We wholesale flying models and spares to hobby shops, whose customers film with small cameras at weekends.
We need a folding four-rotor craft (a quadcopter) with landing skids that retract in flight.

1. Size: 650 mm between opposite rotor axes.
2. Volume and price: 2,000 a year, in the middle of the market, ready to fly.
3. Camera: 400 g, hung under the nose. Our customers' mounts use M3 screws in up to three rows 13 mm apart, and need 40 mm of fore-and-aft adjustment. Leave at least 150 mm between the mounting face and the floor.
4. Take-off mass: 3 kg at most, with camera and battery. Full thrust must be at least twice the take-off weight.
5. Battery: the pack our shops stock, four lithium cells, 14.8 V, 5 Ah, 147 × 49 × 33 mm, 500 g, with an XT90 plug. It is changed without tools.
6. Endurance: 12 minutes of hover without the camera.
7. Skids: they rise or drop within 10 s on a radio command. Raised, no part of them hangs below the camera's mounting face. Lowered, they carry the craft with their drive switched off.
8. Landing: 1 m/s straight down, with the camera on, without damage.
9. Folding: the arms fold and lock by hand, with all leads still connected. Folded, with propellers off and skids down, the craft fits a case of 650 × 420 × 330 mm inside.
10. Repair: a customer can replace a broken arm, propeller or leg with ordinary hand tools.
11. Use: outdoors on short grass, in dry weather, 0 to 40 °C.

## Design

**What the craft must lift and survive**

I estimate 2.2 kg ready to fly, so 2.6 kg with the camera, or 25.5 N. Twice that is 51 N, about 13 N a rotor. I size the arms for 20 N a rotor, full throttle on a full pack.

The landing is the other load case. If the skids flex 15 mm, the peak is 2.6 × 1² / 0.015 = 173 N, so I take 90 N a leg. The same stop loads everything on board at about 7 g.

**Propellers set by the hover time**

Rotors on a 650 mm diagonal stand 460 mm apart. A 343 mm propeller leaves 117 mm between neighbouring discs. Hover should take about 270 W, and 270 × 0.2 h = 54 Wh, or 73% of the 74 Wh pack. A 254 mm propeller would fold smaller, but hover power rises as the diameter falls: 270 × 343 / 254 = 365 W, or 73 Wh in 12 minutes. That empties the pack.

Each propeller is driven directly by a bought outrunner of 520 rpm/V. Its torque constant is 9.55 / 520 = 0.018 N·m/A, so 20 A gives about 0.35 N·m after losses, which is its peak rating. Torque follows thrust, so hover with the camera, which puts 7.3 N on each front rotor, asks 0.35 × 7.3 / 20 = 0.13 N·m there against 0.2 rated. Full throttle is for bursts. Two 684 bearings carry the shaft, and a circlip holds it against the thrust. The clockwise rotors have left-hand threads, so that drag tightens every propeller nut.

**A long body, with the battery as counterweight**

Four arms meeting in the middle would be the plain layout. Each would be 325 mm long, with 20 × 325 = 6.5 N·m at its root, and the roots would fill the space that the power board needs. I pivot the arms near the edges of a long body instead: 182 mm from pivot to rotor in front and 268 mm behind. The moments are 3.6 and 5.4 N·m.

The body reaches forward to carry the camera, so the battery goes aft, centred 110 mm behind the rotors' middle. Under the middle, it would leave the balance 0.5 × 110 / 2.2 = 25 mm too far forward.

Two 2 mm phenolic laminate plates, 30 mm apart on seven spacers, form the frame. Aluminium of the same thickness would weigh about twice as much. The arms are 25 × 1 mm phenolic tubes. At the pivot hole, their weakest section, a rear arm sees 5,360 N·mm / 294 mm³ = 18 MPa. The hole's edge may see three times that, 54 MPa, which the tube's maker must confirm.

**Folding without cutting the tube**

A hinge partway along the tube would save case length, but it puts a joint in the most loaded piece and bends the leads sharply. I let the whole arm turn between the plates. Two identical moulded halves clamp its root, and a 5.95 mm post passes through both plates.

An M5 carriage bolt 31 mm behind the post locks the arm. Its square neck runs in a curved slot of the upper plate, whose ends stop the fold. Below, a knob's 1.8 mm spigot rises into one of two seats in the lower plate. Three turns lower the knob 2.4 mm and free the arm. Front arms fold 66° rearward and rear arms 32°, until the rear pair lies parallel.

**Legs that lock without their motor**

Standing, each leg carries 12.8 N at 64 mm outside its pivot, or 0.81 N·m. The retract's peak is only 0.8 N·m, so a drive that holds the leg directly has no margin even before a landing.

A small gearmotor therefore turns an M4 screw, and its nut swings the leg through a Y-shaped slot. At each end of the stroke the nut's pins run onto a flat parallel to their travel. The load then passes through the pins into the housing, across the screw and not along it. A rubber buffer presses the flat on the pins and takes up the play.

Raising needs about 0.06 kg × 9.81 × 0.186 m = 0.11 N·m. The drive gives 20 N × 10 mm = 0.2 N·m rated. At 300 rpm the nut moves 3.5 mm/s, so its 24.6 mm stroke takes 7 s.

The legs swing 82°, from 20° off plumb to 12° above level, and rise between the front and rear arms. The skids reach further behind the leg than in front, because their raised front ends must pass 8 mm behind the front pods.

**Camera and battery tray**

The camera plate is 3 mm laminate with three 3.5 mm slots, 13 mm apart, that let M3 screws slide 45 mm. The battery plate hangs 11 mm lower behind it. Two cross bars, four posts and four thumb screws carry both, so the whole tray comes off by hand. Two straps hold the pack.

**Making 2,000 a year**

- Plates and bars are routed from laminate sheet; tubes are sawn and drilled in jigs.
- Root halves (16,000 a year), pods and retract housings are injection moulded in PA6-GF30. They split along the tube or the screw, so that every bed opens toward the split.
- The leg's pivot block is die-cast, since its fork and slot would take long milling.
- Posts, knobs, adapters and the mast are turned from 6061-T6.
- The canopy is vacuum formed from 1 mm polycarbonate, which needs a much cheaper tool than moulding a shell 390 mm long.
- Motors, controllers, gearmotors, flight electronics, plugs and fasteners are bought.

**Leads through the folds**

Each 30 A speed controller lies inside its arm tube. Only two power leads and one signal lead then cross the fold, and the three phase leads stay short. A rounded lip in the root keeps the leads off the sawn tube end, and a slack loop in the frame is meant to follow the fold. Rubber trim lines the windows that leads pass. One XT90 plug feeds the power board, which has four XT30 sockets, 5 V for the electronics and 6 V for the retracts.

**Assembly and service**

Arms and retracts are built up separately. Spacers, tray posts, power board and retracts go on the lower plate, then the arms. Their leads are plugged in and the upper plate closes the frame. Pivot posts and lock bolts enter from above; flight electronics, tray, canopy, propellers and battery follow. With post and bolt drawn, an arm leaves without parting the plates.

**Check against the brief**

1. 650 mm diagonal: met.
2. Volume: the processes suit it. Price: not costed; to be done before release. Ready to fly: missed until a transmitter and a charger are added.
3. Camera: 45 mm of slide against 40, but the front cross bar stands 4.5 mm behind the rearmost screw. A mount reaching over 9.5 mm behind its screws misses the need, so the buyer must give the mounts' outline, or the bar move aft. 169 mm to the floor, met. The camera moves the balance 0.4 × 201 / 2.6 = 31 mm forward, and the pack has no room to move aft. The front rotors then carry 57% of the weight. Kept level, the craft gets at most 40 / 0.57 = 70 N, 2.7 times its weight, or about 2.1 times at 14.8 V.
4. Mass 2.6 kg: met on the estimate, to be weighed. Pods, retracts and wiring could add 300 g and still pass. Thrust 80 / 25.5 = 3.1 times weight on a full pack, and an estimated 2.4 times at 14.8 V; to be tested.
5. Battery: the 33 mm pack has 41 mm under the frame, and straps and XT90 plug open by hand: met.
6. Hover: 12 minutes by calculation, to be tested.
7. Skids: 7 s by calculation; squeezing the buffer at each end of the stroke may slow the nut, so this is to be tested. Raised, the pivot block's heel stays about 2.5 mm above the camera face: met, narrowly. Standing with the drive off: 810 N·mm / 12.3 mm = 66 N passes through the pins into the housing, none along the screw: met. The retract boards' program must still be written.
8. Landing: missed by calculation. With the camera on, the balance lies 29 mm behind the legs, so the rear end of each skid takes about 43 N. Its 10 × 1 mm tube then sees 43 N × 183 mm / 58 mm³ = 136 MPa, more than phenolic tube can be relied on to bear. The skid is a cheap spare and should break before the retract, but it needs a thicker tube: even solid, 10 mm would see 80 MPa.
9. Folding by hand: the knob drops 2.4 mm, clear of its 1.8 mm spigot: met. Leads connected: the loops' slack at full fold is still to be worked out. Folded size about 565 × 377 × 277 mm: met.
10. Repair: hex keys, a cross-head screwdriver, a small spanner and a 2 mm bar are enough. A front arm also costs a cable tie. Reaching the power plugs through the upper plate's windows is to be tried.
11. Dry use: nothing is sealed, which suits the brief. Controller temperature inside the tubes at 40 °C and hover time at 0 °C are to be tested. Short grass: the propellers turn 260 mm up, met.

One hazard stays open: nothing breaks the rotors' supply in flight, so a shorted arm lead can burn. Fuses for the arms must be decided on before release. The radio disarms the rotors, and the battery plug isolates everything.

design.py (build123d, millimetres) builds the pieces and their assembly, and ends with product, the parts list, where each made piece names the folder of its shop programs. Its other words: bodies: what moves as one, the first standing still; joins: how the copies of a body hold; joints: a tree, each at 0 in the pose drawn; stops: copies that meet at the end of a range; couples: gears, screws, belts and cables; followers: pushed along until they touch; cables: drawn only; order: each copy with the way it comes from, and how far; show: about six seconds of the product at work; yearly: how many are made in a year; spec: the ratings, loads, sizes and flows of such a product; drives: what moves each axis; tools: tool points with their payload; balances: it walks, flies, swims or balances. Part 1 of 3:

FILE: design.py
"""650 mm folding quadcopter with retractable skids. The nose points to -y, the craft's left side to +x."""
import functools
import math

from build123d import *


def sin(degrees):
    return math.sin(math.radians(degrees))


def cos(degrees):
    return math.cos(math.radians(degrees))


def tan(degrees):
    return math.tan(math.radians(degrees))


# ---- Layout. Heights count from the plane of the arms.
DIAGONAL = 650
ROTOR_XY = DIAGONAL / 2 * cos(45)
FRONT_SWEEP, REAR_SWEEP = -13, 58  # the left arms' directions from +x
FRONT_REACH, REAR_REACH = 182, 268  # fold pivot to rotor
FRONT_FOLD, REAR_FOLD = 66, 32  # both fold rearward
BLADE_ANGLES = (26, 130, 151, 43)  # front left, front right, rear left, rear right
LEG_X, LEG_Y, LEG_Z = 72, -60, -34  # the left leg's pivot
LEG_L = 186  # pivot to skid
LEG_SPLAY, LEG_SWING, LEG_GIVE = 20, 82, 0.5  # the buffer gives a little beyond each end of the swing
CAP_D = 21
ARM_Z = CAP_D / 2 + LEG_L * cos(LEG_SPLAY) - LEG_Z  # the arms' plane above the floor
DRAFT, SHUT_OFF, LEAD_IN = 1, 3, 0.3
M3_CLEAR, M4_CLEAR, M25_CLEAR = 3.4, 4.5, 2.7
TAPPING_D, TAPPING_CLEAR, TAPPING_PILOT, TAPPING_SEAT = 2.2, 2.4, 1.8, 4.6

# ---- Centre frame
PLATE_T, PLATE_GAP, PLATE_CORNER = 2, 30, 5
DECK = PLATE_GAP / 2 + PLATE_T
LOWER_OUTLINE = ((42, -226), (60, -208), (68, -190), (58, -152), (64, -102), (92, -80), (92, -42), (102, -30), (109, 2), (98, 20), (62, 34), (57, 106), (40, 112))
UPPER_OUTLINE = ((42, -224), (56, -208), (64, -190), (56, -160), (62, -112), (62, -62), (98, -34), (103, 4), (94, 18), (60, 28), (55, 103), (36, 110))
LOWER_WINDOWS = ((0, -196, 24, 26), (0, -146, 64, 44), (35, -103, 22, 18), (0, -8, 64, 36), (0, 42, 44, 40), (0, 86, 44, 32))  # x, y, width, length
UPPER_WINDOWS = ((0, -196, 24, 26), (0, -144, 76, 48), (30, -102, 30, 20), (0, -68, 84, 30), (0, 26, 40, 22), (34, 66, 26, 44), (50, -18, 16, 36))
WINDOW_R, GUARD_T, GUARD_LIP = 5, 0.8, 2.5  # a rubber guard lines each window that leads pass
SPACER_AF, SPACER_THREAD = 5.5, 8
SPACER_SPOTS = ((0, -217), (53, -116), (42, 12))
TAIL_POST, TAIL_POST_L = (51, 96), 15
MAST_Y, MAST_ACCESS = -104, 10  # a key reaches the mast's screw through the lower plate
TIE, TIE_SPAN = (14, -100), 10  # holds a front arm's leads behind their slack loop

# ---- Tray: the camera plate in front, and the battery plate a step lower behind it
TRAY_T, TRAY_Z = 3, -50  # the camera plate's underside
TRAY_NOSE, TRAY_TAIL, TONGUE_W, TRAY_W, TRAY_EAR = -230, 186, 47, 62, 37
TONGUE_SLOTS, TONGUE_SLOT_W, TONGUE_SLOT = (-13, 0, 13), 3.5, (-201, 48)  # their middle and length
LAP_X, LAP_YS, LAP_END, LAP_SPACER = 17, (2, 20), 6, 8  # where the two plates overlap
BAY_Z = TRAY_Z - LAP_SPACER - TRAY_T  # the battery plate's underside
LAP_WINDOW = (0, sum(LAP_YS) / 2, 20, 18)
CAMERA_WINDOWS, BAY_WINDOWS = ((0, -120, 29, 64), (0, -44, 29, 64), LAP_WINDOW), (LAP_WINDOW, (0, 49, 32, 40), (0, 132, 32, 76))
BAR_YS, BAR_W, BAR_T, BAR_SCREW_X = (-168, 80), 12, 4, 31
TRAY_POST_X, FRONT_POST, REAR_POST = 50, (11, -DECK - TRAY_Z), (9, -DECK - BAY_Z)  # diameter and length
TRAY_POST_M4, TRAY_POST_M3 = 10, 8  # depths of their threads
BATTERY, BATTERY_Y, BALANCE_X = (49, 147, 33), 110, 15  # the bay takes packs up to 38 thick
STRAP_YS, STRAP_W, STRAP_T = (54, 150), 20, 1

# ---- Arms
TUBE_D, TUBE_WALL = 25, 1
CLAMP_GAP = 0.4  # between two halves that are drawn shut on a tube
LUG_Y, LUG_D, LUG_H = 16.8, 6.2, 4.5  # screw lugs of roots and pods
LUG_DEEP, PILOT_DEEP = 7.5, 6.2
ROOT_IN, ROOT_OUT, ROOT_R, ROOT_TOP = -22, 16, 14.7, PLATE_GAP / 2  # a root fills the gap between the plates
ROOT_LUGS, ROOT_FLANGE, ROOT_SPINE, ROOT_LIP_R = (-15, 9), 2.4, 12.4, 10.3  # the lip keeps the leads off the tube's sawn end
ROOT_TAIL, ROOT_WEB_Z, LOCK_BOSS, LOCK_PAD, LOCK_GAP = -39, 8, 9.6, 13, 0.2  # the shell's crown runs on as a web that carries the lock
PIVOT_BORE, PIVOT_CORE, PIVOT_TUBE_HOLE = 6, 5.7, 6.2
PIVOT_POST_D, PIVOT_POST_L, PIVOT_THREAD = PIVOT_BORE - 0.05, 2 * DECK - 0.5, 8  # shorter than the stack, so that its screws squeeze the plates on the root
LOCK_X, LOCK_D, LOCK_PITCH, LOCK_L, LOCK_THREAD = -31, 5, 0.8, 40, 16  # a carriage bolt through both plates and the root
LOCK_HEAD, LOCK_SHANK, LOCK_NECK, LOCK_PRESS = (13, 3), 4.48, 3.5, 0.02  # its square neck is drawn into the root, and stays there
NECK_SLOT, NECK_POCKET, NECK_RIB = 5.8, 5.6, 1.2  # room for the largest square neck of DIN 603, 5.48 across and 4.1 long
LOCK_BORE, LOCK_SLOT, LOCK_SEAT, LOCK_RELIEF, LOCK_POCKET_Z = LOCK_D + 0.2, LOCK_D + 0.4, 8, 3.2, DECK - LOCK_NECK - 0.7
KNOB_D, KNOB_H, KNOB_COLLAR, KNOB_COLLAR_H, KNOB_SPIGOT = 16, 9, 13, 3, 1.8
KNOB_TURNS, KNOB_OFF = 3, 10  # turns that free the arm, and that take the knob off
POD_R, POD_RIM, POD_DEEP, POD_WALL, POD_FLOOR = 26.5, 7, 13, 2, 2.4
WELL_R = 22.4  # the motor stands in this well
SLEEVE_R, SLEEVE_X, TUBE_X = 15, -78, -36  # the sleeve's mouth and the tube's end, from the rotor
POD_FLARE = ((-46, SLEEVE_R, SLEEVE_R), (-32, 17, 14.9), (-22, 20.3, 14.2), (-10, 24, 8))  # the sleeve blends into the bowl: x, half width, half height
POD_FLARE_ROOM = ((-35, 11.6, 10), (-30, 14.6, 10.3), (-22, 17.6, 10.2), (-14, 18.6, 7))
POD_LUGS, RING_SCREW_R = (-73, -48), 25
PEG_X, PEG_HOLE, PEG_Z = -60, 4, -9  # keeps the motor upright on its tube, and the plug in it
POD_VENTS, POD_VENT = (-8, 0, 8), (2.4, 16)  # let in the air that the motor draws through its foot
PLUG_L, PLUG_D, PLUG_BORE, PLUG_RIB, PLUG_FLAT = 29, 22.7, 19.2, 1.4, 10.9
ESC, ESC_X = (56, 18, 1.6), -70

# ---- Motor, from its foot
MOTOR_D, MOTOR_H, MOTOR_SHAFT = 43, 32, 4
MOTOR_HOLES = tuple((r * cos(a), r * sin(a)) for r, a in ((12.5, 45), (9.5, 135), (12.5, 225), (9.5, 315)))  # pairs 25 and 19 apart
MOTOR_VENT_R, MOTOR_VENT_D = 14, 7  # four air holes in the foot
STATOR_D, STACK_Z, STACK, TEETH, MAGNETS = 35, 10, 12, 12, 14
BEARING_ZS = (0.5, 21)
ADAPTER_D, ADAPTER_H, STUD_D, STUD_L, STUD_THREAD = 17, 5.6, 6, 17, 10
ADAPTER_SCREW_R, ADAPTER_SEAT, PILOT_L, PILOT_DEPTH = 5.5, 3.2, 3, 3.8
HUB_D, HUB_H, HUB_BORE, WASHER_T = 15, 6, 6.1, 3
SPINNER_D, SPINNER_H, SPINNER_THREAD, TOMMY_Z, TOMMY_D = 13, 22, 10, 17, 2  # a bar through the cross hole tightens the nut

# ---- Propeller: radius, trailing edge, leading edge, thickness
PROP_PITCH, ROOT_TWIST, CAMBER, BLADE_EDGE = 127, 0.019, 0.04, 0.85  # NACA four-digit sections; they lie round a core that the melt can fill
BLADE_ROWS = ((3, -5, 5, 5.2), (9, -5, 5.5, 5.1), (17, -6, 8, 4.5), (29, -9, 13, 3.8), (45, -13.5, 18, 3.3), (65, -16.5, 19.5, 2.9), (85, -17.5, 18.5, 2.6),
              (105, -17, 16.5, 2.35), (125, -15, 14, 2.1), (145, -12, 10.5, 1.8), (160, -9.5, 7.5, 1.55), (168, -8, 5.5, 1.4), (171.5, -6, 3.5, 1.3))

# ---- Legs, along -z from the pivot
LEG_D, SKID_D, SKID_FRONT, SKID_REAR = 18, 10, -140, 212  # raised, the skid ends behind the front pod
STUB_D, STUB_Z, SHOULDER_Z, SPIGOT_D, SPIGOT_Z, LEG_BOLT_Z = 19, -24, -40, 15.8, -64, -55
SPIGOT_BORE = 12.4
CHEEK_Y, CHEEK_W, FORK_GAP = 7.6, 11, 8
PIVOT_D, PIVOT_PRESS, CLOSE, RUNNING = 4, 0.03, 0.1, 0.2  # the dowel is pressed into the block; play of what carries the leg, and of what else runs in a moulding
TEE_D, TEE_H, TEE_SEAT, TEE_BOLT_Z, BARREL_D, BARREL_L = 22, 29, 9, 22, 14.6, 24
CAP_L, CAP_BELLY, CAP_NOSE_D, CAP_FLOOR, CAP_BORE = 29, 20, 17, 4, 9.4
CAP_COLLAR, CAP_COLLAR_L = 14, 2
SKID_L = SKID_REAR - SKID_FRONT - 2 * CAP_FLOOR

# ---- Retract, from the leg's pivot: x outward, y up, z from the split
SCREW_Y, SCREW_D, SCREW_PITCH = 10, 4, 0.7
NUT_STROKE, OVERRUN = 12.3, 0.5  # each way from the middle; over the last 2.3 mm the nut's pins ride on a lock flat
NUT_D, NUT_W, TRUNNION_D, TRUNNION_L, SENSOR_PIN_L = 8, 8.4, 5, 10.2, 13.9  # the longer pin carries the magnet
MAGNET_D, MAGNET_L, SENSOR_X = 3, 2, NUT_STROKE + 1.5
LOCK_FLAT_Y, LOCK_FLAT_END = SCREW_Y - TRUNNION_D / 2, NUT_STROKE + 2
BUFFER_X, BUFFER_Y, BUFFER_PIN, BUFFER_D, BUFFER_SQUEEZE = -10.5, -2.5, 3, 7, 0.5  # stops the leg at both ends, and presses its flat against the nut's pins
CASE_IN, CASE_OUT, CASE_LOW, CASE_TOP = -65, 21, -8, -DECK - LEG_Z
CASE_ROOM, CASE_SIDE, CASE_LID, CASE_WALL, PIN_L = 7.8, 10.2, 16, 2, 24
GUIDE_DEEP, GUIDE_RIB = TRUNNION_L + 0.3, (-19.5, 19.5, 3.5, 12.3)  # a rib carries a landing round the nut's guide: its two ends, lower edge and top
GEARBOX_X, HUB_FROM, HUB_TO, THRUST_X, SCREW_END, SCREW_HUB_D = -32, -29.9, -20.1, -17.6, 16.5, 8
GEAR_SHAFT, GRUB_X = 3, -25.5
CASE_SCREWS = ((-57, -2), (-40, -2), (-22.5, -2))
CASE_EARS, EAR_W, EAR_T, EAR_R, EAR_HOLES = (-52, -8), 10, 3.2, 4.5, (17.5, 25)  # the holes of the plain and the board half
BOARD_POSTS, WIRE_HOLE = ((-53, 9.5), (9.5, -2)), (-60.5, SCREW_Y)
BOARD_T = 1.6
LEAD_PADS, MOTOR_PADS = (-39, -4.2), ((WIRE_HOLE[0], SCREW_Y + 1.5), (WIRE_HOLE[0], SCREW_Y - 1.5))

# ---- Electronics
POWER_BOARD, POWER_BOARD_Y, POWER_BOARD_LIFT = (76, 84), 62, 4
POWER_BOARD_HOLES = ((33, -23), (33, 36))
XT30_XS, XT30_Y, XT90_Y = (8, -8, 24, -24), -34, 22  # their rows of pins on the board
XT30_POLE, XT30_HOLE, XT90_POLE, XT90_HOLE = 2.5, 1.9, 5.45, 3.8
RETRACT_SOCKETS, SUPPLY_SOCKET = ((21, -19), (-21, -19)), (0, -19)
PAD, PAD_CORNER, FC, FC_Y, RECEIVER_Y = (26, 36, 3), 3, (58, 44), -16, 72
FC_FRONT_XS, FC_REAR_XS = (12, -12, 23, -23, 0), (0, 14)  # four motors and the puck; supply and receiver
ANTENNA_L, ANTENNA_TILT, ANTENNA_EYE, ANTENNA_MOUTH = 50, 45, 2, (3, -7, -3.4)

# ---- Canopy. Each row runs from the spine to the foot: spine, edge of the channel, its lip, shoulder, crease, deck, ridge, bulge, foot
CANOPY_WALL, CANOPY_RIM, CANOPY_EDGE, PAINT = 1, -10, 1.5, 0.05
CANOPY_ROWS = (
    ((0, -261, -18), (13, -261, -18), (19, -267, -18), (38, -263, -18), (50, -248, -18), (53, -247, -18), (56, -246, -18), (62, -230, -18), (68, -212, -18)),
    ((0, -259, 0), (13, -259, 0), (19, -265, 1), (38, -261, 0), (49, -245, -2), (52, -244, -2), (55, -243, -3), (62, -227, -9), (69, -208, -18)),
    ((0, -251, 15), (14, -251, 15), (20, -256, 19), (41, -253, 17), (49, -236, 10), (54, -235, 10), (58, -234, 9), (64, -221, -1), (70, -204, -18)),
    ((0, -229, 28), (16, -229, 28), (22, -232, 33), (46, -231, 30), (52, -218, 19), (58, -217, 18), (63, -216, 17), (67, -209, 5), (71, -198, -18)),
    ((0, -192, 37), (19, -192, 37), (25, -192, 42), (50, -192, 39), (55, -190, 25), (62, -189, 24), (68, -188, 23), (71, -186, 12), (74, -184, -18)),
    ((0, -150, 43), (22, -150, 42), (28, -150, 47), (53, -150, 43), (59, -150, 27), (67, -150, 26), (75, -150, 25), (79, -150, 15), (82, -150, -18)),
    ((0, -112, 45), (26, -112, 44), (32, -112, 50), (56, -112, 45), (61, -112, 27), (71, -112, 26), (84, -112, 25), (90, -112, 15), (93, -112, -18)),
    ((0, -82, 46), (23, -82, 46), (31, -82, 51), (57, -82, 44), (62, -82, 27), (74, -82, 26), (93, -82, 25), (101, -82, 14), (105, -82, -18)),
    ((0, -56, 53), (19, -56, 52), (30, -56, 51), (57, -56, 42), (63, -56, 26), (75, -56, 25), (99, -56, 25), (108, -56, 13), (111, -56, -18)),
    ((0, -30, 54), (16, -30, 53), (27, -30, 51), (53, -30, 39), (61, -30, 27), (76, -30, 24), (105, -30, 25), (114, -30, 11), (118, -30, -18)),
    ((0, 2, 52), (14, 2, 51), (22, 2, 49), (37, 2, 44), (43, 2, 35), (76, 2, 24), (110, 2, 25), (116, 2, 11), (119, 2, -18)),
    ((0, 38, 48), (13, 38, 46), (18, 38, 45), (24, 38, 43), (30, 38, 41), (76, 38, 24), (110, 38, 24), (116, 38, 10), (119, 38, -18)),
    ((0, 82, 43), (13, 82, 42), (19, 82, 39), (24, 82, 42), (32, 82, 40), (76, 82, 21), (110, 82, 20), (116, 82, 8), (119, 82, -18)),
    ((0, 134, 37), (13, 134, 36), (21, 134, 34), (26, 134, 41), (32, 134, 37), (76, 134, 19), (110, 134, 18), (116, 134, 6), (119, 134, -18)),
)
CANOPY_BLENDS = (0.6, 0.3, 0.25, 0.65, 0.14, 0.4, 0.22, 0.45)  # how much of its sides each corner rounds off
TAIL_PLAN, TAIL_DRAFT, TAIL_EDGE_Z = ((135, 1), (73, 33), (53, 122), (26, 126), (19, 120)), 4, 28  # the lobes' and the tail's ends
PUCK_SEAT_R, PUCK_SEAT_NOSE, PUCK_Z, TAIL_PAD_R = 24, (26.5, 3), 46.5, 4.6  # the seat's nose: how far its middle lies ahead, and its radius
TAIL_PAD_Z, WASHER_M3, LARGE_WASHER_M3 = DECK + TAIL_POST_L + CANOPY_WALL, (7, 3.2, 0.5), (9, 3.2, 0.8)
NOTCHES = ((48, 124, -213, -96, 16), (64, 128, 4, 48, 16), (-30, 30, 108, 136, 14))  # front arm, rear arm, battery plug: x, y and height
NOTCH_R, NOTCH_TOP_R, NOTCH_SLOPE = 8, 4, 32  # the front arm's notch runs out down to the rim at this angle
PUCK_D, PUCK_SEAM, PUCK_H, PUCK_WALL, PUCK_TAB, PUCK_CROWN_R = 53, 3.5, 11, 1.5, 5, 20
PUCK_LEAD_Y, PUCK_LEAD_D, PUCK_BOSS_H = -13, 12, 5
MAST_D, MAST_FLANGE, MAST_FLATS, MAST_STUD, MAST_THREAD, MAST_SOCKET = 8, 12, 10, 5.8, 4.8, 8

ON_FLOOR = (Align.CENTER, Align.CENTER, Align.MIN)
HANGING = (Align.CENTER, Align.CENTER, Align.MAX)


# ---- Shapes that many pieces share

def outline(points):
    """Edges through (r, z) in the XZ plane. A third number is the radius of an arc that ends there: positive if it turns left."""
    edges = []
    for a, b in zip(points, points[1:]):
        p, q = Vector(a[0], 0, a[1]), Vector(b[0], 0, b[1])
        if len(b) == 2:
            edges.append(Edge.make_line(p, q))
        else:
            bulge = b[2] - math.copysign(math.sqrt(b[2] ** 2 - (q - p).length ** 2 / 4), b[2])
            edges.append(Edge.make_three_point_arc(p, (p + q) / 2 + Vector(q.Z - p.Z, 0, p.X - q.X).normalized() * bulge, q))
    return edges


def profile(points):
    """The closed half section of a round piece."""
    return Face(Wire(outline([*points, points[0][:2]])))


def post(x, y, d, z0, z1, draft=DRAFT):
    """A round post, d across at z0, that narrows toward z1."""
    plane = Plane((x, y, z0), z_dir=(0, 0, z1 - z0))
    if not draft:
        return Solid.make_cylinder(d / 2, abs(z1 - z0), plane)
    return Solid.make_cone(d / 2, d / 2 - abs(z1 - z0) * tan(draft), abs(z1 - z0), plane)


def mouth(x, y, d, z, way):
    """The lead-in of a bore that starts at z and goes that way."""
    return post(x, y, d + 2 * LEAD_IN + 1, z - way * 0.5, z + way * (LEAD_IN + 0.2), 45)


def rod(d, start, end):
    way = Vector(end) - Vector(start)
    return Solid.make_cylinder(d / 2, way.length, Plane(start, z_dir=way))


def block(x0, x1, y0, y1, z0, z1, draft=0):
    """A block that has these sizes at z0 and narrows toward z1."""
    lean = abs(z1 - z0) * tan(draft)
    if not draft:
        return Solid.make_box(x1 - x0, y1 - y0, abs(z1 - z0), Plane((x0, y0, min(z0, z1))))
    rims = [Wire.make_polygon([(x0 + s, y0 + s, z), (x1 - s, y0 + s, z), (x1 - s, y1 - s, z), (x0 + s, y1 - s, z)]) for s, z in ((0, z0), (lean, z1))]
    return Solid.make_loft(rims, ruled=True)


def tapped(d, pitch, depth, z, way):
    """The half section of a blind tapped hole, from the drill's point to its mouth at z."""
    core, drilled = (d - pitch) / 2, depth + 3 * pitch
    return ((0, z + way * (drilled + core / tan(59))), (core, z + way * drilled), (core, z + way * depth), (d / 2, z + way * depth), (d / 2, z + way * LEAD_IN), (d / 2 + LEAD_IN, z))


def turned(points, degrees):
    return [(x * cos(degrees) - y * sin(degrees), x * sin(degrees) + y * cos(degrees)) for x, y in points]


def both_sides(spots):
    """Each spot on the left, and its mirror image on the right."""
    return [(side * x, *rest) for x, *rest in spots for side in ((1, -1) if x else (1,))]


def between(rows, steps):
    """More rows of numbers, on curves that pass through the given ones and never overshoot them."""
    rates = [[v - u for u, v in zip(a, b)] for a, b in zip(rows, rows[1:])]
    slopes = [rates[0], *([2 * p * q / (p + q) if p * q > 0 else 0 for p, q in zip(a, b)] for a, b in zip(rates, rates[1:])), rates[-1]]
    out = []
    for i in range(steps * len(rates) + 1):
        k = min(i // steps, len(rates) - 1)
        t = i / steps - k
        out.append([(1 + 2 * t) * (1 - t) ** 2 * a + t * (1 - t) ** 2 * p + t * t * (3 - 2 * t) * b + t * t * (t - 1) * q
                    for a, b, p, q in zip(rows[k], rows[k + 1], slopes[k], slopes[k + 1])])
    return out


# ---- Canopy

def inset(net, wall):
    """The net of the canopy's inner face."""
    out = []
    for j, row in enumerate(net):
        new = []
        for i, p in enumerate(row):
            along = net[min(j + 1, len(net) - 1)][i] - net[max(j - 1, 0)][i]
            a, b = [(row[k + 1] - row[k]).cross(along).normalized() for k in (max(i - 1, 0), min(i, len(row) - 2))]
            q = p - (a + b) * (wall / (1 + a.dot(b)))
            new.append(Vector(q.X if i else 0, q.Y if j < len(net) - 1 else p.Y, q.Z if j and i < len(row) - 1 else p.Z))
        out.append(new)
    return out


def canopy_section(row):
    points = [Vector(-p.X, p.Y, p.Z) for p in row[:0:-1]] + row
    edges, at = [], points[0]
    for a, p, b, share in zip(points, points[1:], points[2:], CANOPY_BLENDS[:0:-1] + CANOPY_BLENDS):
        start, end = p + (a - p) * share, p + (b - p) * share
        edges += [Edge.make_line(at, start), Edge.make_bezier(start, p, end)]
        at = end
    return Wire([*edges, Edge.make_line(at, points[-1]), Edge.make_line(points[-1], points[0])])


def grown(points, by):
    """An anticlockwise polygon with every side moved outward."""
    points = [Vector(*p) for p in points]
    sides = [(b - a).normalized().cross(Vector(0, 0, 1)) for a, b in zip(points, points[1:] + points[:1])]
    return [p + (a + b) * (by / (1 + a.dot(b))) for p, a, b in zip(points, sides[-1:] + sides, sides)]


def puck_seat(inside):
    """A drop that points forward, with flanks that spread downward."""
    (reach, nose), top = PUCK_SEAT_NOSE, PUCK_Z - inside
    radii, lean = (PUCK_SEAT_R - 0.7 * inside, nose - 0.7 * inside), math.degrees(math.asin((PUCK_SEAT_R - nose) / reach))
    a, b = ((r * cos(lean), y - r * sin(lean)) for r, y in zip(radii, (0, -reach)))
    with BuildPart() as seat:
        with BuildSketch(Plane.XY.offset(top)):
            with BuildLine():
                ThreePointArc(a, (0, radii[0]), (-a[0], a[1]))
                Line((-a[0], a[1]), (-b[0], b[1]))
                ThreePointArc((-b[0], b[1]), (0, -reach - radii[1]), b)
                Line(b, a)
            make_face()
        extrude(amount=PUCK_Z - 8 - top, taper=-20)
    return Pos(0, MAST_Y, 0) * seat.part


@functools.cache
def canopy_body(wall, foot):
    """The canopy as a solid down to z = foot; with a wall, the room inside it."""
    net = [[Vector(*row[k:k + 3]) for k in range(0, len(row), 3)] for row in between([[c for p in row for c in p] for row in CANOPY_ROWS], 3)]
    plan = [*TAIL_PLAN, *((-x, y) for x, y in TAIL_PLAN[::-1]), (-TAIL_PLAN[0][0], -300), (TAIL_PLAN[0][0], -300)]
    with BuildPart() as body:
        add(Solid.make_loft([canopy_section(row) for row in (inset(net, wall) if wall else net)]))
        ends = [Pos(0, 0, z) * Wire.make_polygon(grown(plan, (TAIL_EDGE_Z - z) * tan(TAIL_DRAFT) - wall)) for z in (foot, 70)]
        add(Solid.make_loft(ends, ruled=True), mode=Mode.INTERSECT, clean=False)
        seats = [puck_seat(wall), *(post(x, y, 2 * TAIL_PAD_R - 1.4 * wall, TAIL_PAD_Z - wall, TAIL_PAD_Z - 8, -20) for x, y in both_sides([TAIL_POST]))]
        if not wall:
            tail = body.faces().filter_by(lambda face: abs(face.normal_at().Z - sin(TAIL_DRAFT)) < 1e-5)
            fillet([edge for edge in tail.edges() if (edge @ 0.5).Z > foot + 1], CANOPY_EDGE)
            seats = [seat.fillet(CANOPY_WALL, seat.edges().group_by(Axis.Z)[-1]) for seat in seats]
        add(seats, clean=False)
    return body.part


def canopy_holes():
    """x, y, diameter and the height of the seat."""
    return [(0, MAST_Y, M3_CLEAR, PUCK_Z), (0, MAST_Y + PUCK_LEAD_Y, PUCK_LEAD_D, PUCK_Z), *((x, y, M3_CLEAR, TAIL_PAD_Z) for x, y in both_sides([TAIL_POST]))]


def canopy_notches():
    return sorted({(min(side * x0, side * x1), max(side * x0, side * x1), *rest) for x0, x1, *rest in NOTCHES for side in (1, -1)})


def notch_run(y0, top):
    """How far behind its end a notch meets the rim: only the front arms' notches run out on a slope."""
    return (top - CANOPY_RIM) / tan(NOTCH_SLOPE) if y0 == NOTCHES[0][2] else 0


def notch(x0, x1, y0, y1, top):
    low, run = CANOPY_RIM - 5, notch_run(y0, top)
    with BuildPart() as cut:
        if run:
            knee = y1 - NOTCH_TOP_R * (1 - tan(NOTCH_SLOPE / 2))
            with BuildSketch(Plane.YZ.offset(x0)) as side:
                Polygon((y0, low), (knee + (top - low) / tan(NOTCH_SLOPE), low), (knee, top), (y0, top), align=None)
                fillet(side.vertices().group_by(Axis.Y)[-1], NOTCH_TOP_R)
            extrude(amount=x1 - x0)
        else:
            add(block(x0, x1, y0, y1, low, top))
            fillet(cut.edges().filter_by(Axis.Z), NOTCH_R)
            fillet(cut.edges().group_by(Axis.Z)[-1], NOTCH_TOP_R)
    return cut.part


def make_canopy():
    outer, inner = (canopy_body(wall, CANOPY_RIM).faces().sort_by(lambda face: max(corner.Z for corner in face.vertices())) for wall in (0, CANOPY_WALL))
    rim = Face(outer[0].outer_wire(), [inner[0].outer_wire()])
    with BuildPart() as canopy:
        add(Solid(Shell([rim, *outer[1:], *inner[1:]])), clean=False)
        add([*(notch(*sizes) for sizes in canopy_notches()), *(post(x, y, d, z + 1, z - 2, 0) for x, y, d, z in canopy_holes())], mode=Mode.SUBTRACT, clean=False)
    return canopy.part


PUCK_R = PUCK_D / 2
PUCK_LIP_R = PUCK_R - PUCK_WALL - 0.15
PUCK_POINTER = ((-6, 2 - PUCK_R), (-0.9, -PUCK_R - PUCK_TAB), (0.9, -PUCK_R - PUCK_TAB), (6, 2 - PUCK_R))


def puck_base_room():
    """The dish, the lead's way and the insert's hole, which open upward."""
    with BuildPart() as room:
        revolve(profile([(4, PUCK_WALL), (PUCK_SEAT_R - 0.4, PUCK_WALL), (PUCK_LIP_R - 1.2, PUCK_SEAM - 0.5), (PUCK_LIP_R - 1.1, 10), (0, 10), (0, PUCK_BOSS_H), (3.9, PUCK_BOSS_H)]), Axis.Z)
        add([post(0, 0, 4, PUCK_BOSS_H + 1, PUCK_BOSS_H - 4, 0), post(0, 0, 3.1, PUCK_BOSS_H, -1, 0)])
        add(post(0, PUCK_LEAD_Y, PUCK_LEAD_D - 2.4, 3, -3))
    return room.part


def make_puck_base():
    with BuildPart() as base:
        revolve(profile([(0, 0), (PUCK_SEAT_R, 0), (PUCK_R - 0.04, PUCK_SEAM - 1.5), (PUCK_R, PUCK_SEAM), (PUCK_LIP_R, PUCK_SEAM), (PUCK_LIP_R, PUCK_SEAM + 1.8), (0, PUCK_SEAM + 1.8)]), Axis.Z)
        with BuildSketch(Plane.XY.offset(PUCK_SEAM)):
            Polygon(*PUCK_POINTER, (4, 7 - PUCK_R), (-4, 7 - PUCK_R), align=None)  # the pointer runs down to the canopy
        extrude(amount=-PUCK_SEAM, taper=8)
        add(post(0, PUCK_LEAD_Y, PUCK_LEAD_D - 0.3, 0.5, -2))  # guards the lead and points the compass forward
        add(puck_base_room(), mode=Mode.SUBTRACT)
    return base.part


def puck_cover_room():
    r, top = PUCK_R - PUCK_WALL, PUCK_H - PUCK_WALL
    with BuildPart() as room:
        revolve(profile([(0, PUCK_SEAM - 1), (r, PUCK_SEAM - 1), (r, PUCK_SEAM + 2), (r - 3.5, top - 1.4, 3.6), (4, top, 170), (0, top)]), Axis.Z)
    return room.part


def make_puck_cover():
    with BuildPart() as cover:
        revolve(profile([(0, PUCK_SEAM), (PUCK_R, PUCK_SEAM), (PUCK_R - 0.05, PUCK_SEAM + 2), (PUCK_R - 4.8, PUCK_H - 1.4, 5), (PUCK_CROWN_R + 0.3, PUCK_H - 1.3),
                         (PUCK_CROWN_R, PUCK_H - 0.95), (4, PUCK_H, 210), (0, PUCK_H)]), Axis.Z)
        with BuildSketch(Plane.XY.offset(PUCK_SEAM)):
            Polygon(*PUCK_POINTER, align=None)
        extrude(amount=4, taper=8)
        add(puck_cover_room(), mode=Mode.SUBTRACT)
    return cover.part


MAST_H = PUCK_Z - CANOPY_WALL - DECK
MAST_PROFILE = ((MAST_FLANGE / 2 - 0.3, 0), (MAST_FLANGE / 2, 0.3), (MAST_FLANGE / 2, 4), (MAST_D / 2, 8), (MAST_D / 2, MAST_H - 6), (MAST_FLANGE / 2, MAST_H - 2),
                (MAST_FLANGE / 2, MAST_H - 0.3), (MAST_FLANGE / 2 - 0.3, MAST_H), (1.5, MAST_H), (1.5, MAST_H + MAST_STUD - 0.4), (1.1, MAST_H + MAST_STUD), (0, MAST_H + MAST_STUD))


def make_mast():
    """Screws into the puck through the canopy, and is screwed to the upper plate from below."""
    with BuildPart() as mast:
        revolve(profile([*tapped(3, 0.5, MAST_SOCKET, 0, 1), *MAST_PROFILE]), Axis.Z)
        with Locations((0, MAST_FLATS, 0), (0, -MAST_FLATS, 0)):
            Box(MAST_FLANGE, MAST_FLATS, MAST_H / 2, align=ON_FLOOR, mode=Mode.SUBTRACT)  # spanner flats
    return mast.part


# ---- Centre frame and battery tray

def arm_layout():
    """Front left, front right, rear left, rear right: side, pivot, direction, reach and fold."""
    arms = []
    for end, sweep, reach, fold in ((-1, FRONT_SWEEP, FRONT_REACH, FRONT_FOLD), (1, REAR_SWEEP, REAR_REACH, REAR_FOLD)):
        for side in (1, -1):
            pivot = (side * (ROTOR_XY - reach * cos(sweep)), end * ROTOR_XY - reach * sin(sweep))
            arms.append((side, pivot, sweep if side > 0 else 180 - sweep, reach, fold))
    return arms


def lock_place(arm, share):
    """Where an arm's lock bolt stands at a share of its fold, with x along the arm."""
    side, pivot, angle, _, fold = arm
    return Pos(*pivot) * Rot(0, 0, angle + side * fold * share) * Pos(LOCK_X, 0)


def lock_way(arm, off=0):
    return Edge.make_three_point_arc(*((lock_place(arm, share) * Pos(off, 0)).position for share in (0, 0.5, 1)))


def neck_slot(arm):
    """The way of the bolt's square neck, with relieved corners; its flat ends stop the fold."""
    with BuildSketch() as slot:
        with BuildLine():
            inner, outer = (lock_way(arm, way * NECK_SLOT / 2) for way in (1, -1))
            add([inner, outer])
            for end in (0, 1):
                Line(inner @ end, outer @ end)
        make_face()
        for share, way in ((0, arm[0]), (1, -arm[0])):
            with Locations(lock_place(arm, share)):
                with Locations((0, way * LOCK_D / 4)):
                    Rectangle(NECK_SLOT, LOCK_D / 2)
                with Locations(*both_sides([(NECK_SLOT / 2, way * (LOCK_D - LOCK_RELIEF) / 2)])):
                    Circle(LOCK_RELIEF / 2)
    return slot.sketch


ARMS = arm_layout()
FOLD_PIVOTS = [arm[1] for arm in ARMS]
SPACERS = both_sides([*SPACER_SPOTS, TAIL_POST])
ANTENNA_SPOTS = both_sides(SPACER_SPOTS[-1:])
TRAY_POSTS = both_sides([(TRAY_POST_X, y) for y in BAR_YS])
LAP_SCREWS = both_sides([(LAP_X, y) for y in LAP_YS])
RETRACT_SCREWS = [(side * (LEG_X + x), LEG_Y + side * y) for side in (1, -1) for x in CASE_EARS for y in (-EAR_HOLES[0], EAR_HOLES[1])]
BOARD_SCREWS = both_sides([(x, POWER_BOARD_Y + y) for x, y in POWER_BOARD_HOLES])


def plate_sketch(half, windows, corner=PLATE_CORNER):
    with BuildSketch() as sketch:
        Polygon(*half, *((-x, y) for x, y in half[::-1]), align=None)
        fillet(sketch.vertices(), corner)
        for x, y, width, length in both_sides(windows):
            with Locations((x, y)):
                RectangleRounded(width, length, WINDOW_R, mode=Mode.SUBTRACT)
    return sketch.sketch


def make_lower_plate():
    with BuildPart() as plate:
        extrude(plate_sketch(LOWER_OUTLINE, LOWER_WINDOWS), PLATE_T)
        with Locations(*SPACERS, *TRAY_POSTS, *RETRACT_SCREWS, *BOARD_SCREWS, *both_sides([(TIE[0] + way * TIE_SPAN / 2, TIE[1]) for way in (1, -1)])):
            Hole(M3_CLEAR / 2)
        with Locations(*FOLD_PIVOTS):
            Hole(PIVOT_BORE / 2)
        with Locations((0, MAST_Y)):
            Hole(MAST_ACCESS / 2)
        with Locations(*(lock_place(arm, share) for arm in ARMS for share in (0, 1))):
            Hole(LOCK_SEAT / 2)  # the knob's spigot enters here, open and folded
        with BuildSketch():
            for arm in ARMS:
                SlotArc(lock_way(arm), LOCK_SLOT)  # only the bolt can pass from seat to seat
        extrude(amount=PLATE_T, dir=(0, 0, 1), mode=Mode.SUBTRACT)
    return plate.part


def make_upper_plate():
    with BuildPart() as plate:
        extrude(plate_sketch(UPPER_OUTLINE, UPPER_WINDOWS), PLATE_T)
        for arm in ARMS:
            extrude(neck_slot(arm), PLATE_T, dir=(0, 0, 1), mode=Mode.SUBTRACT)
        with Locations(*SPACERS, (0, MAST_Y)):
            Hole(M3_CLEAR / 2)
        with Locations(*FOLD_PIVOTS):
            Hole(PIVOT_BORE / 2)
    return plate.part


def make_camera_plate():
    bar, side = BAR_YS[0], TONGUE_W / 2
    half = ((side, TRAY_NOSE), (side, bar - 8), (TRAY_EAR, bar - 6), (TRAY_EAR, bar + 6), (side, bar + 20), (side, LAP_YS[1] + LAP_END))
    with BuildPart() as plate:
        extrude(plate_sketch(half, CAMERA_WINDOWS, 2.5), TRAY_T)
        with BuildSketch():
            with Locations(*((x, TONGUE_SLOT[0]) for x in TONGUE_SLOTS)):
                SlotOverall(TONGUE_SLOT[1], TONGUE_SLOT_W, rotation=90)
        extrude(amount=TRAY_T, mode=Mode.SUBTRACT)
        with Locations(*both_sides([(BAR_SCREW_X, bar)]), *LAP_SCREWS):
            Hole(M3_CLEAR / 2)
    return plate.part


def make_battery_plate():
    bar, side = BAR_YS[1], TRAY_W / 2
    half = ((TONGUE_W / 2, LAP_YS[0] - LAP_END), (TONGUE_W / 2, LAP_YS[1]), (side, LAP_YS[1] + 14), (side, bar - 12), (TRAY_EAR, bar - 6), (TRAY_EAR, bar + 6), (side, bar + 12), (side, TRAY_TAIL))
    with BuildPart() as plate:
        extrude(plate_sketch(half, BAY_WINDOWS, 2.5), TRAY_T)
        with BuildSketch():
            with Locations(*both_sides([(BATTERY[0] / 2 + 1, y) for y in STRAP_YS])):
                SlotOverall(STRAP_W + 5, TONGUE_SLOT_W, rotation=90)
        extrude(amount=TRAY_T, mode=Mode.SUBTRACT)
        with Locations(*both_sides([(BAR_SCREW_X, bar)]), *LAP_SCREWS):
            Hole(M3_CLEAR / 2)
    return plate.part


def make_cross_bar():
    with BuildPart() as bar:
        with BuildSketch():
            SlotCenterToCenter(2 * TRAY_POST_X, BAR_W)
        extrude(amount=BAR_T)
        with Locations(*both_sides([(TRAY_POST_X, 0)])):
            Hole(M4_CLEAR / 2)
        with Locations(*both_sides([(BAR_SCREW_X, 0)])):
            Hole(M3_CLEAR / 2)
    return bar.part


def post_profile(d, length, edge=0.4):
    return (d / 2 - edge, 0), (d / 2, edge), (d / 2, length - edge), (d / 2 - edge, length)


def tray_post(d, length):
    with BuildPart() as pillar:
        revolve(profile([*tapped(4, 0.7, TRAY_POST_M4, 0, 1), *post_profile(d, length), *tapped(3, 0.5, TRAY_POST_M3, length, -1)[::-1]]), Axis.Z)
    return pillar.part


def make_front_tray_post():
    return tray_post(*FRONT_POST)


def make_rear_tray_post():
    return tray_post(*REAR_POST)


def make_foam_pad():
    with BuildPart() as pad:
        with BuildSketch():
            RectangleRounded(*PAD[:2], PAD_CORNER)
        extrude(amount=PAD[2])
    return pad.part


def make_power_board():
    with BuildPart() as board:
        with BuildSketch():
            RectangleRounded(*POWER_BOARD, 3)
        extrude(amount=BOARD_T)
        with Locations(*both_sides(POWER_BOARD_HOLES)):
            Hole(1.6)
        with Locations(*((x, XT30_Y) for x in XT30_XS)), GridLocations(2 * XT30_POLE, 0, 2, 1):
            Hole(XT30_HOLE / 2)
        with Locations(*both_sides([(XT90_POLE, XT90_Y)])):
            Hole(XT90_HOLE / 2)
    return board.part


# ---- Arms

def arm_tube(reach):
    """Along +x from the fold pivot."""
    with BuildPart() as tube:
        with BuildSketch(Plane.YZ.offset(ROOT_IN)):
            Circle(TUBE_D / 2)
            Circle(TUBE_D / 2 - TUBE_WALL, mode=Mode.SUBTRACT)
        extrude(amount=reach + TUBE_X - ROOT_IN)
        Hole(PIVOT_TUBE_HOLE / 2, TUBE_D)
        add(post(reach + PEG_X, 0, PEG_HOLE, 0, -TUBE_D, 0), mode=Mode.SUBTRACT)
    return tube.part


def make_front_arm_tube():
    return arm_tube(FRONT_REACH)


def make_rear_arm_tube():
    return arm_tube(REAR_REACH)


def root_room():
    """The tube's bed with its lip, the leads' windows and the holes, which open toward the split."""
    bed, bead = TUBE_D / 2, ROOT_LIP_R + 1
    with BuildPart() as room:
        revolve(profile([(0, ROOT_TAIL - 3), (bed, ROOT_TAIL - 3), (bed, ROOT_IN - 2.7), (bead, ROOT_IN - 2.3), (bead, ROOT_IN - 0.3, -1.01), (bed, ROOT_IN - 0.1),
                         (bed, ROOT_OUT + 5), (0, ROOT_OUT + 5)]).rotate(Axis.Y, 90), Axis.X)
        add(block(ROOT_TAIL - 5, ROOT_IN - 3.2, -25, 25, -1, ROOT_WEB_Z, SHUT_OFF))
        add(lock_boss(), mode=Mode.SUBTRACT)
        add([post(LOCK_X, 0, LOCK_BORE, LOCK_POCKET_Z, -1, -DRAFT / 2), post(0, 0, PIVOT_CORE, 0, ROOT_TOP, 0)])
        add([post(x, LUG_Y, TAPPING_CLEAR, 0, LUG_H, 0) for x in ROOT_LUGS])
        add([post(x, -LUG_Y, TAPPING_PILOT, 0, PILOT_DEEP, 0) for x in ROOT_LUGS])
    return room.part


def lock_boss():
    """Stops just short of the split: the halves grip the tube first, and the knob then closes them solid."""
    section = profile([(0, 0), (LOCK_BOSS / 2, 0), (LOCK_BOSS / 2 + 0.15, 7), (LOCK_PAD / 2, 11), (LOCK_PAD / 2 + 0.1, 13), (0, 13)])
    return Pos(LOCK_X, 0) * Solid.revolve(section, 360, Axis.Z)


def neck_pocket():
    """Four crush ribs grip the bolt's square neck."""
    half, reach = NECK_POCKET / 2, (LOCK_D - LOCK_PRESS + NECK_RIB) / 2
    with BuildPart() as pocket:
        add(block(LOCK_X - half, LOCK_X + half, -half, half, ROOT_TOP, LOCK_POCKET_Z, DRAFT / 2))
        add([post(LOCK_X + reach * cos(a), reach * sin(a), NECK_RIB, ROOT_TOP, LOCK_POCKET_Z, -DRAFT / 2) for a in range(0, 360, 90)], mode=Mode.SUBTRACT)
    return pocket.part


def root_moulding():
    with BuildPart() as half:
        add(rod(2 * ROOT_R, (ROOT_TAIL - 1, 0, 0), (ROOT_OUT + 1, 0, 0)))
        with BuildSketch():
            with Locations(((LOCK_X + ROOT_OUT) / 2, 0)):
                SlotCenterToCenter(ROOT_OUT - LOCK_X, ROOT_SPINE)  # bears on the centre plate
        extrude(amount=ROOT_TOP, taper=DRAFT)
        add(block(*ROOT_LUGS, -LUG_Y - 1, LUG_Y + 1, 0, ROOT_FLANGE, DRAFT))
        add([post(x, side * LUG_Y, LUG_D, 0, height) for x in ROOT_LUGS for side, height in ((1, LUG_H), (-1, LUG_DEEP))])
        add(block(ROOT_TAIL, ROOT_OUT, -30, 30, CLAMP_GAP / 2, 20, DRAFT), mode=Mode.INTERSECT)
        add(post(LOCK_X, 0, LOCK_PAD, LOCK_GAP / 2, 1, 0))
        add([root_room(), mouth(0, 0, PIVOT_BORE, ROOT_TOP, -1), neck_pocket()], mode=Mode.SUBTRACT)
    return half.part


def make_root_half():
    """Two alike clamp the tube: each has screw seats on one side and pilot holes on the other."""
    with BuildPart() as half:
        add(root_moulding())
        Hole(PIVOT_BORE / 2)  # reamed
    return half.part


def make_pivot_post():
    """Passes through both plates, so that the arm comes off without opening the frame."""
    with BuildPart() as pivot:
        revolve(profile([*tapped(3, 0.5, PIVOT_THREAD, 0, 1), *post_profile(PIVOT_POST_D, PIVOT_POST_L, LEAD_IN), *tapped(3, 0.5, PIVOT_THREAD, PIVOT_POST_L, -1)[::-1]]), Axis.Z)
    return pivot.part


KNOB_SPIGOT_R = (LOCK_SEAT - CLOSE) / 2
KNOB_PROFILE = ((KNOB_D / 2 - 0.5, -KNOB_H), (KNOB_D / 2, 0.5 - KNOB_H), (KNOB_D / 2, -KNOB_COLLAR_H - 0.5), (KNOB_D / 2 - 0.5, -KNOB_COLLAR_H), (KNOB_COLLAR / 2, -KNOB_COLLAR_H),
                (KNOB_COLLAR / 2, -0.3), (KNOB_COLLAR / 2 - 0.3, 0), (KNOB_SPIGOT_R, 0), (KNOB_SPIGOT_R, KNOB_SPIGOT - LEAD_IN), (KNOB_SPIGOT_R - LEAD_IN, KNOB_SPIGOT))


def make_lock_knob():
    """Knurled. Its collar, at z = 0, clamps both plates on the root, and its spigot stands in a seat of the lower plate."""
    r = LOCK_D / 2
    with BuildPart() as knob:
        revolve(profile([(r + LEAD_IN, -KNOB_H), *KNOB_PROFILE, (r + LEAD_IN, KNOB_SPIGOT), (r, KNOB_SPIGOT - LEAD_IN), (r, LEAD_IN - KNOB_H)]), Axis.Z)
    return knob.part


POD_SCREWS = [*((x, side * LUG_Y) for x in POD_LUGS for side in (1, -1)), *((RING_SCREW_R * cos(a), RING_SCREW_R * sin(a)) for a in (0, 120, 240))]


def flare(sections):
    return Solid.make_loft([Wire([Edge.make_ellipse(width, height, Plane.YZ.offset(x))]) for x, width, height in sections])


def pod_sleeve():
    return [rod(2 * SLEEVE_R, (SLEEVE_X - 1, 0, 0), (POD_FLARE[0][0], 0, 0)), flare(POD_FLARE)]


def pod_top_room():
    """The tube's bed, the way of the motor's leads and the holes, which open toward the split."""
    with BuildPart() as room:
        add([rod(TUBE_D, (SLEEVE_X - 5, 0, 0), (-15, 0, 0)), flare(POD_FLARE_ROOM)])
        add(post(0, 0, 2 * (WELL_R + POD_FLOOR), -SLEEVE_R, SLEEVE_R, -DRAFT / 2), mode=Mode.SUBTRACT)
        add(block(-WELL_R - 5, -15, -7, 7, -1, 8.5, 3))  # lets the motor's plug through
        add([post(x, y, TAPPING_CLEAR, -1, LUG_H, 0) for x, y in POD_SCREWS])
        add([post(0, 0, 10, -1, POD_FLOOR, 0), *(post(x, y, M3_CLEAR, -1, POD_FLOOR, 0) for x, y in MOTOR_HOLES)])
        add([post(MOTOR_VENT_R * cos(a), MOTOR_VENT_R * sin(a), MOTOR_VENT_D, -1, POD_FLOOR, 0) for a in range(0, 360, 90)])  # under the motor's air holes
    return room.part


def make_pod_top():
    """Carries the motor. The rotor's axis is z, and the arm comes from -x."""
    with BuildPart() as top:
        revolve(profile([(0, 0), (POD_R, 0), (WELL_R + 1.2, POD_RIM, 11), (0, POD_RIM)]), Axis.Z)
        add(pod_sleeve())
        add([post(x, y, LUG_D, 0, LUG_H) for x, y in POD_SCREWS])
        add(block(SLEEVE_X, 40, -40, 40, CLAMP_GAP / 2, 20, DRAFT), mode=Mode.INTERSECT)
        add(post(0, 0, 2 * WELL_R, POD_FLOOR, 20, -DRAFT), mode=Mode.SUBTRACT)
        add([post(x, y, TAPPING_SEAT + 1.2 * (x > -WELL_R), LUG_H, 20, -DRAFT) for x, y in POD_SCREWS], mode=Mode.SUBTRACT)
        add(pod_top_room(), mode=Mode.SUBTRACT)
    return top.part


def pod_bottom_room():
    """The bowl, the tube's bed and the holes, which open toward the split."""
    inner, floor = POD_R - POD_WALL, POD_WALL - POD_DEEP
    with BuildPart() as room:
        revolve(profile([(0, floor), (inner - 8.5, floor), (inner - 0.1, -3, 8.5), (inner, 1), (0, 1)]), Axis.Z)
        revolve(profile([(0, SLEEVE_X - 5), (TUBE_D / 2, SLEEVE_X - 5), (TUBE_D / 2, TUBE_X + 0.2), (-floor - 0.4, TUBE_X + 3), (-floor - 0.4, -10), (0, -10)]).rotate(Axis.Y, 90), Axis.X)
        add(flare(POD_FLARE_ROOM))
        add([post(x, y, LUG_D - 0.2, 2, floor - 1, -DRAFT) for x, y in POD_SCREWS[-3:]], mode=Mode.SUBTRACT)
        add(post(PEG_X, 0, PEG_HOLE - 0.2, -SLEEVE_R, PEG_Z, 0), mode=Mode.SUBTRACT)
        add([post(x, y, TAPPING_PILOT, 1, -PILOT_DEEP, 0) for x, y in POD_SCREWS])
        with BuildSketch(Plane.XY.offset(-POD_DEEP)):
            with Locations(*((x, 0) for x in POD_VENTS)):
                SlotOverall(POD_VENT[1], POD_VENT[0], rotation=90)
        extrude(amount=POD_WALL + 1)
    return room.part


def make_pod_bottom():
    with BuildPart() as bottom:
        add(pod_sleeve())
        split(bisect_by=Plane((POD_LUGS[1], 0, -SLEEVE_R - 0.1), z_dir=(-sin(4), 0, cos(4))))  # the sleeve's belly rises to the bowl
        revolve(profile([(0, -POD_DEEP), (POD_R - 10.5, -POD_DEEP), (POD_R - 0.1, -3, 10.5), (POD_R, 0), (0, 0)]), Axis.Z)
        add([post(x, y, LUG_D, 0, -LUG_DEEP) for x, y in POD_SCREWS])
        add(block(SLEEVE_X, 40, -40, 40, -CLAMP_GAP / 2, -20, DRAFT), mode=Mode.INTERSECT)
        add([post(x, y, LUG_D - 0.6, -CLAMP_GAP, CLAMP_GAP / 2, 0) for x, y in POD_SCREWS[-3:]])  # lands: round the motor the shells close solid
        add(pod_bottom_room(), mode=Mode.SUBTRACT)
    return bottom.part


def tube_plug_room():
    groove, land = ESC[2] / 2 + 0.2, ESC[1] / 2 - 1.5
    with BuildPart() as room:
        add(post(0, 0, PLUG_BORE, -1, PLUG_L + 1, DRAFT / 2))
        ribs = [(x0, x1, y0, y0 + PLUG_RIB + 0.4) for x0, x1 in ((land, PLUG_D), (-PLUG_D, -land)) for y0 in (groove - 0.15, 0.15 - groove - PLUG_RIB - 0.4)]
        add([block(*rib, PLUG_L + 1, -1, DRAFT / 2) for rib in ribs], mode=Mode.SUBTRACT)
    return room.part


def plug_moulding():
    with BuildPart() as plug:
        add(post(0, 0, PLUG_D, 0, PLUG_L, DRAFT / 2))
        chamfer(plug.edges().group_by(Axis.Z)[-1], LEAD_IN)
        add(block(-PLUG_D, PLUG_D, -PLUG_D, PLUG_FLAT, 0, PLUG_L, DRAFT / 2), mode=Mode.INTERSECT)  # keeps the gate's scar off the tube
        add(tube_plug_room(), mode=Mode.SUBTRACT)
    return plug.part


def make_tube_plug():
    """Backs the tube under the pod, and carries the speed controller in two grooves; both slide out once the pod's peg is drawn."""
    with BuildPart() as plug:
        add(plug_moulding())
        add(rod(PEG_HOLE, (0, 0, TUBE_X - PEG_X), (0, PLUG_D, TUBE_X - PEG_X)), mode=Mode.SUBTRACT)
    return plug.part


# ---- Propellers and what holds them

ADAPTER_SCREWS = [(ADAPTER_SCREW_R * cos(a), ADAPTER_SCREW_R * sin(a)) for a in (0, 120, 240)]
ADAPTER_PROFILE = ((ADAPTER_D / 2 - 0.3, 0), (ADAPTER_D / 2, 0.3), (ADAPTER_D / 2, ADAPTER_H - 0.3), (ADAPTER_D / 2 - 0.3, ADAPTER_H), (STUD_D / 2, ADAPTER_H),
                   (STUD_D / 2, ADAPTER_H + STUD_L - 0.7), (STUD_D / 2 - 0.7, ADAPTER_H + STUD_L), (0, ADAPTER_H + STUD_L))
WASHER_PROFILE = ((STUD_D / 2 + 0.1, 0), (HUB_D / 2 + 0.5, 0), (HUB_D / 2 + 0.5, 1.2), (SPINNER_D / 2, WASHER_T), (STUD_D / 2 + 0.1, WASHER_T))
SPINNER_PROFILE = ((SPINNER_D / 2 - 0.3, 0), (SPINNER_D / 2, 0.3), (SPINNER_D / 2, 6), (2.2, SPINNER_H - 1.2, 29), (0.4, SPINNER_H, 2.6), (0, SPINNER_H))

def make_prop_adapter():
    with BuildPart() as adapter:
        revolve(profile([(0, PILOT_DEPTH), (MOTOR_SHAFT / 2, PILOT_DEPTH), (MOTOR_SHAFT / 2, LEAD_IN), (MOTOR_SHAFT / 2 + LEAD_IN, 0), *ADAPTER_PROFILE]), Axis.Z)
        with Locations(*((x, y, ADAPTER_H) for x, y in ADAPTER_SCREWS)):
            CounterBoreHole(1.1, 2, ADAPTER_H - ADAPTER_SEAT, ADAPTER_H)
    return adapter.part


def make_prop_washer():
    with BuildPart() as washer:
        revolve(profile(WASHER_PROFILE), Axis.Z)
    return washer.part


def make_spinner_nut():
    with BuildPart() as nut:
        revolve(profile([*tapped(STUD_D, 1, SPINNER_THREAD, 0, 1), *SPINNER_PROFILE]), Axis.Z)
        add(rod(TOMMY_D, (-SPINNER_D, 0, TOMMY_Z), (SPINNER_D, 0, TOMMY_Z)), mode=Mode.SUBTRACT)
    return nut.part


def make_left_hand_prop_adapter():
    """For the clockwise rotors: M6 left hand, so that the propeller's drag tightens its nut."""
    return make_prop_adapter()


def make_left_hand_spinner_nut():
    return make_spinner_nut()


def blade_stations():
    """Radius, trailing edge, leading edge, thickness and the slope of the chord."""
    return [(r, *rest, 1 / math.hypot(2 * math.pi * r / PROP_PITCH, 0.6 / (ROOT_TWIST * r))) for r, *rest in between(BLADE_ROWS, 2)]


def camber_point(r, trail, lead, slope, s):
    """y and z of the mean line, at a share s of the chord behind the nose; the camber fades toward the hub."""
    y, arch = lead - (lead - trail) * s, 1 - ((s - 0.4) / (0.4 if s < 0.4 else 0.6)) ** 2
    return y, y * slope + CAMBER * min(1, r / 30) * (lead - trail) * arch


def blade_section(r, trail, lead, thick, slope):
    edge, steps = max(BLADE_EDGE, thick - 3), [k / 8 for k in range(-8, 9)]
    points = []
    for u in steps:
        s = u * u
        y, z = camber_point(r, trail, lead, slope, s)
        half = 5 * (thick - edge) * (0.2969 * abs(u) - 0.126 * s - 0.3516 * s ** 2 + 0.2843 * s ** 3 - 0.1036 * s ** 4) + edge / 2 * math.tanh(8 * abs(u))
        points.append(Vector(r, y, z + math.copysign(half, u)))
    return Wire([Edge.make_spline(points, parameters=steps), Edge.make_line(points[-1], points[0])])


@functools.cache
def make_propeller_ccw():
    blade = Solid.make_loft([blade_section(*station) for station in blade_stations()])
    with BuildPart() as propeller:
        Cylinder(HUB_D / 2, HUB_H)
        with PolarLocations(0, 2):
            add(blade)
        add([post(0, 0, ADAPTER_D + 0.4, way * HUB_H / 2, way * HUB_H, -60) for way in (1, -1)], mode=Mode.SUBTRACT)  # seats of adapter and washer
        Hole(HUB_BORE / 2)
    return propeller.part


def make_propeller_cw():
    with BuildPart() as propeller:
        add(make_propeller_ccw())
        mirror(about=Plane.XZ, mode=Mode.REPLACE)
    return propeller.part


# ---- Retracts

CASE_FLOOR, CASE_ROOF = SCREW_Y - 5.1, SCREW_Y + 5.1  # the gearmotor lies between them
CASE_PINS = ((0, 0, PIVOT_D), (BUFFER_X, BUFFER_Y, BUFFER_PIN))


def guide_slot():
    """Guides the nut, bears the locked leg's load, and stops an overrun."""
    with BuildSketch() as slot:
        with Locations((0, SCREW_Y)):
            SlotCenterToCenter(2 * (NUT_STROKE + OVERRUN) - CLOSE, TRUNNION_D + CLOSE)
    return slot.sketch


def case_room(board_half):
    """The chambers, beds and holes that open toward the split."""
    back, low = GEARBOX_X - 24.2, CASE_LOW + CASE_WALL
    chambers = [(CASE_IN + CASE_WALL, back - CASE_WALL, CASE_FLOOR, CASE_ROOF), (back, GEARBOX_X + 0.1, CASE_FLOOR, CASE_ROOF), (HUB_FROM - 0.2, HUB_TO + 0.2, CASE_FLOOR, CASE_ROOF),
                (CASE_IN + CASE_WALL, HUB_TO + 0.2, low, CASE_FLOOR - CASE_WALL), (THRUST_X, CASE_OUT + 9, low, CASE_TOP + 5)]
    with BuildPart() as room:
        add([block(*chamber, -1, CASE_ROOM, DRAFT / 2) for chamber in chambers])
        add(block(BUFFER_X - BUFFER_D / 2 - 1, CASE_OUT + 8, CASE_LOW - 5, 0, -1, CASE_ROOM, SHUT_OFF))  # the leg's way out
        add([block(x, x + 1.6, CASE_FLOOR - 1, CASE_ROOF + 1, CASE_ROOM + 1, 6.05, DRAFT) for x in (GEARBOX_X - 9.3, GEARBOX_X - 20)], mode=Mode.SUBTRACT)  # hold the gearmotor
        add([post(x, y, 5.4, -2, CASE_ROOM + 1, -DRAFT / 2) for x, y in CASE_SCREWS], mode=Mode.SUBTRACT)
        add(block(back - 3, back + 1, SCREW_Y - 3, SCREW_Y + 3, -1, 5.4, DRAFT))  # the motor's terminals
        add(rod(SCREW_D + RUNNING, (GEARBOX_X - 1, SCREW_Y, 0), (THRUST_X + 1, SCREW_Y, 0)))
        extrude(guide_slot(), CASE_SIDE if board_half else GUIDE_DEEP)  # blind in the cover
        for x, y, d in CASE_PINS:
            add([post(x, y, d + CLOSE, 0, PIN_L / 2 + 0.4, 0), mouth(x, y, d + CLOSE, CASE_ROOM, 1)])  # blind, so that the dowel can't walk out
        if board_half:
            add([post(x, y, TAPPING_PILOT, -1, 7.5, 0) for x, y in CASE_SCREWS])
            add(post(*WIRE_HOLE, 3.6, 0, CASE_SIDE, 0))
        else:
            add([post(x, y, TAPPING_CLEAR + 0.2, -1, CASE_SIDE, DRAFT / 2) for x, y in CASE_SCREWS])
    return room.part
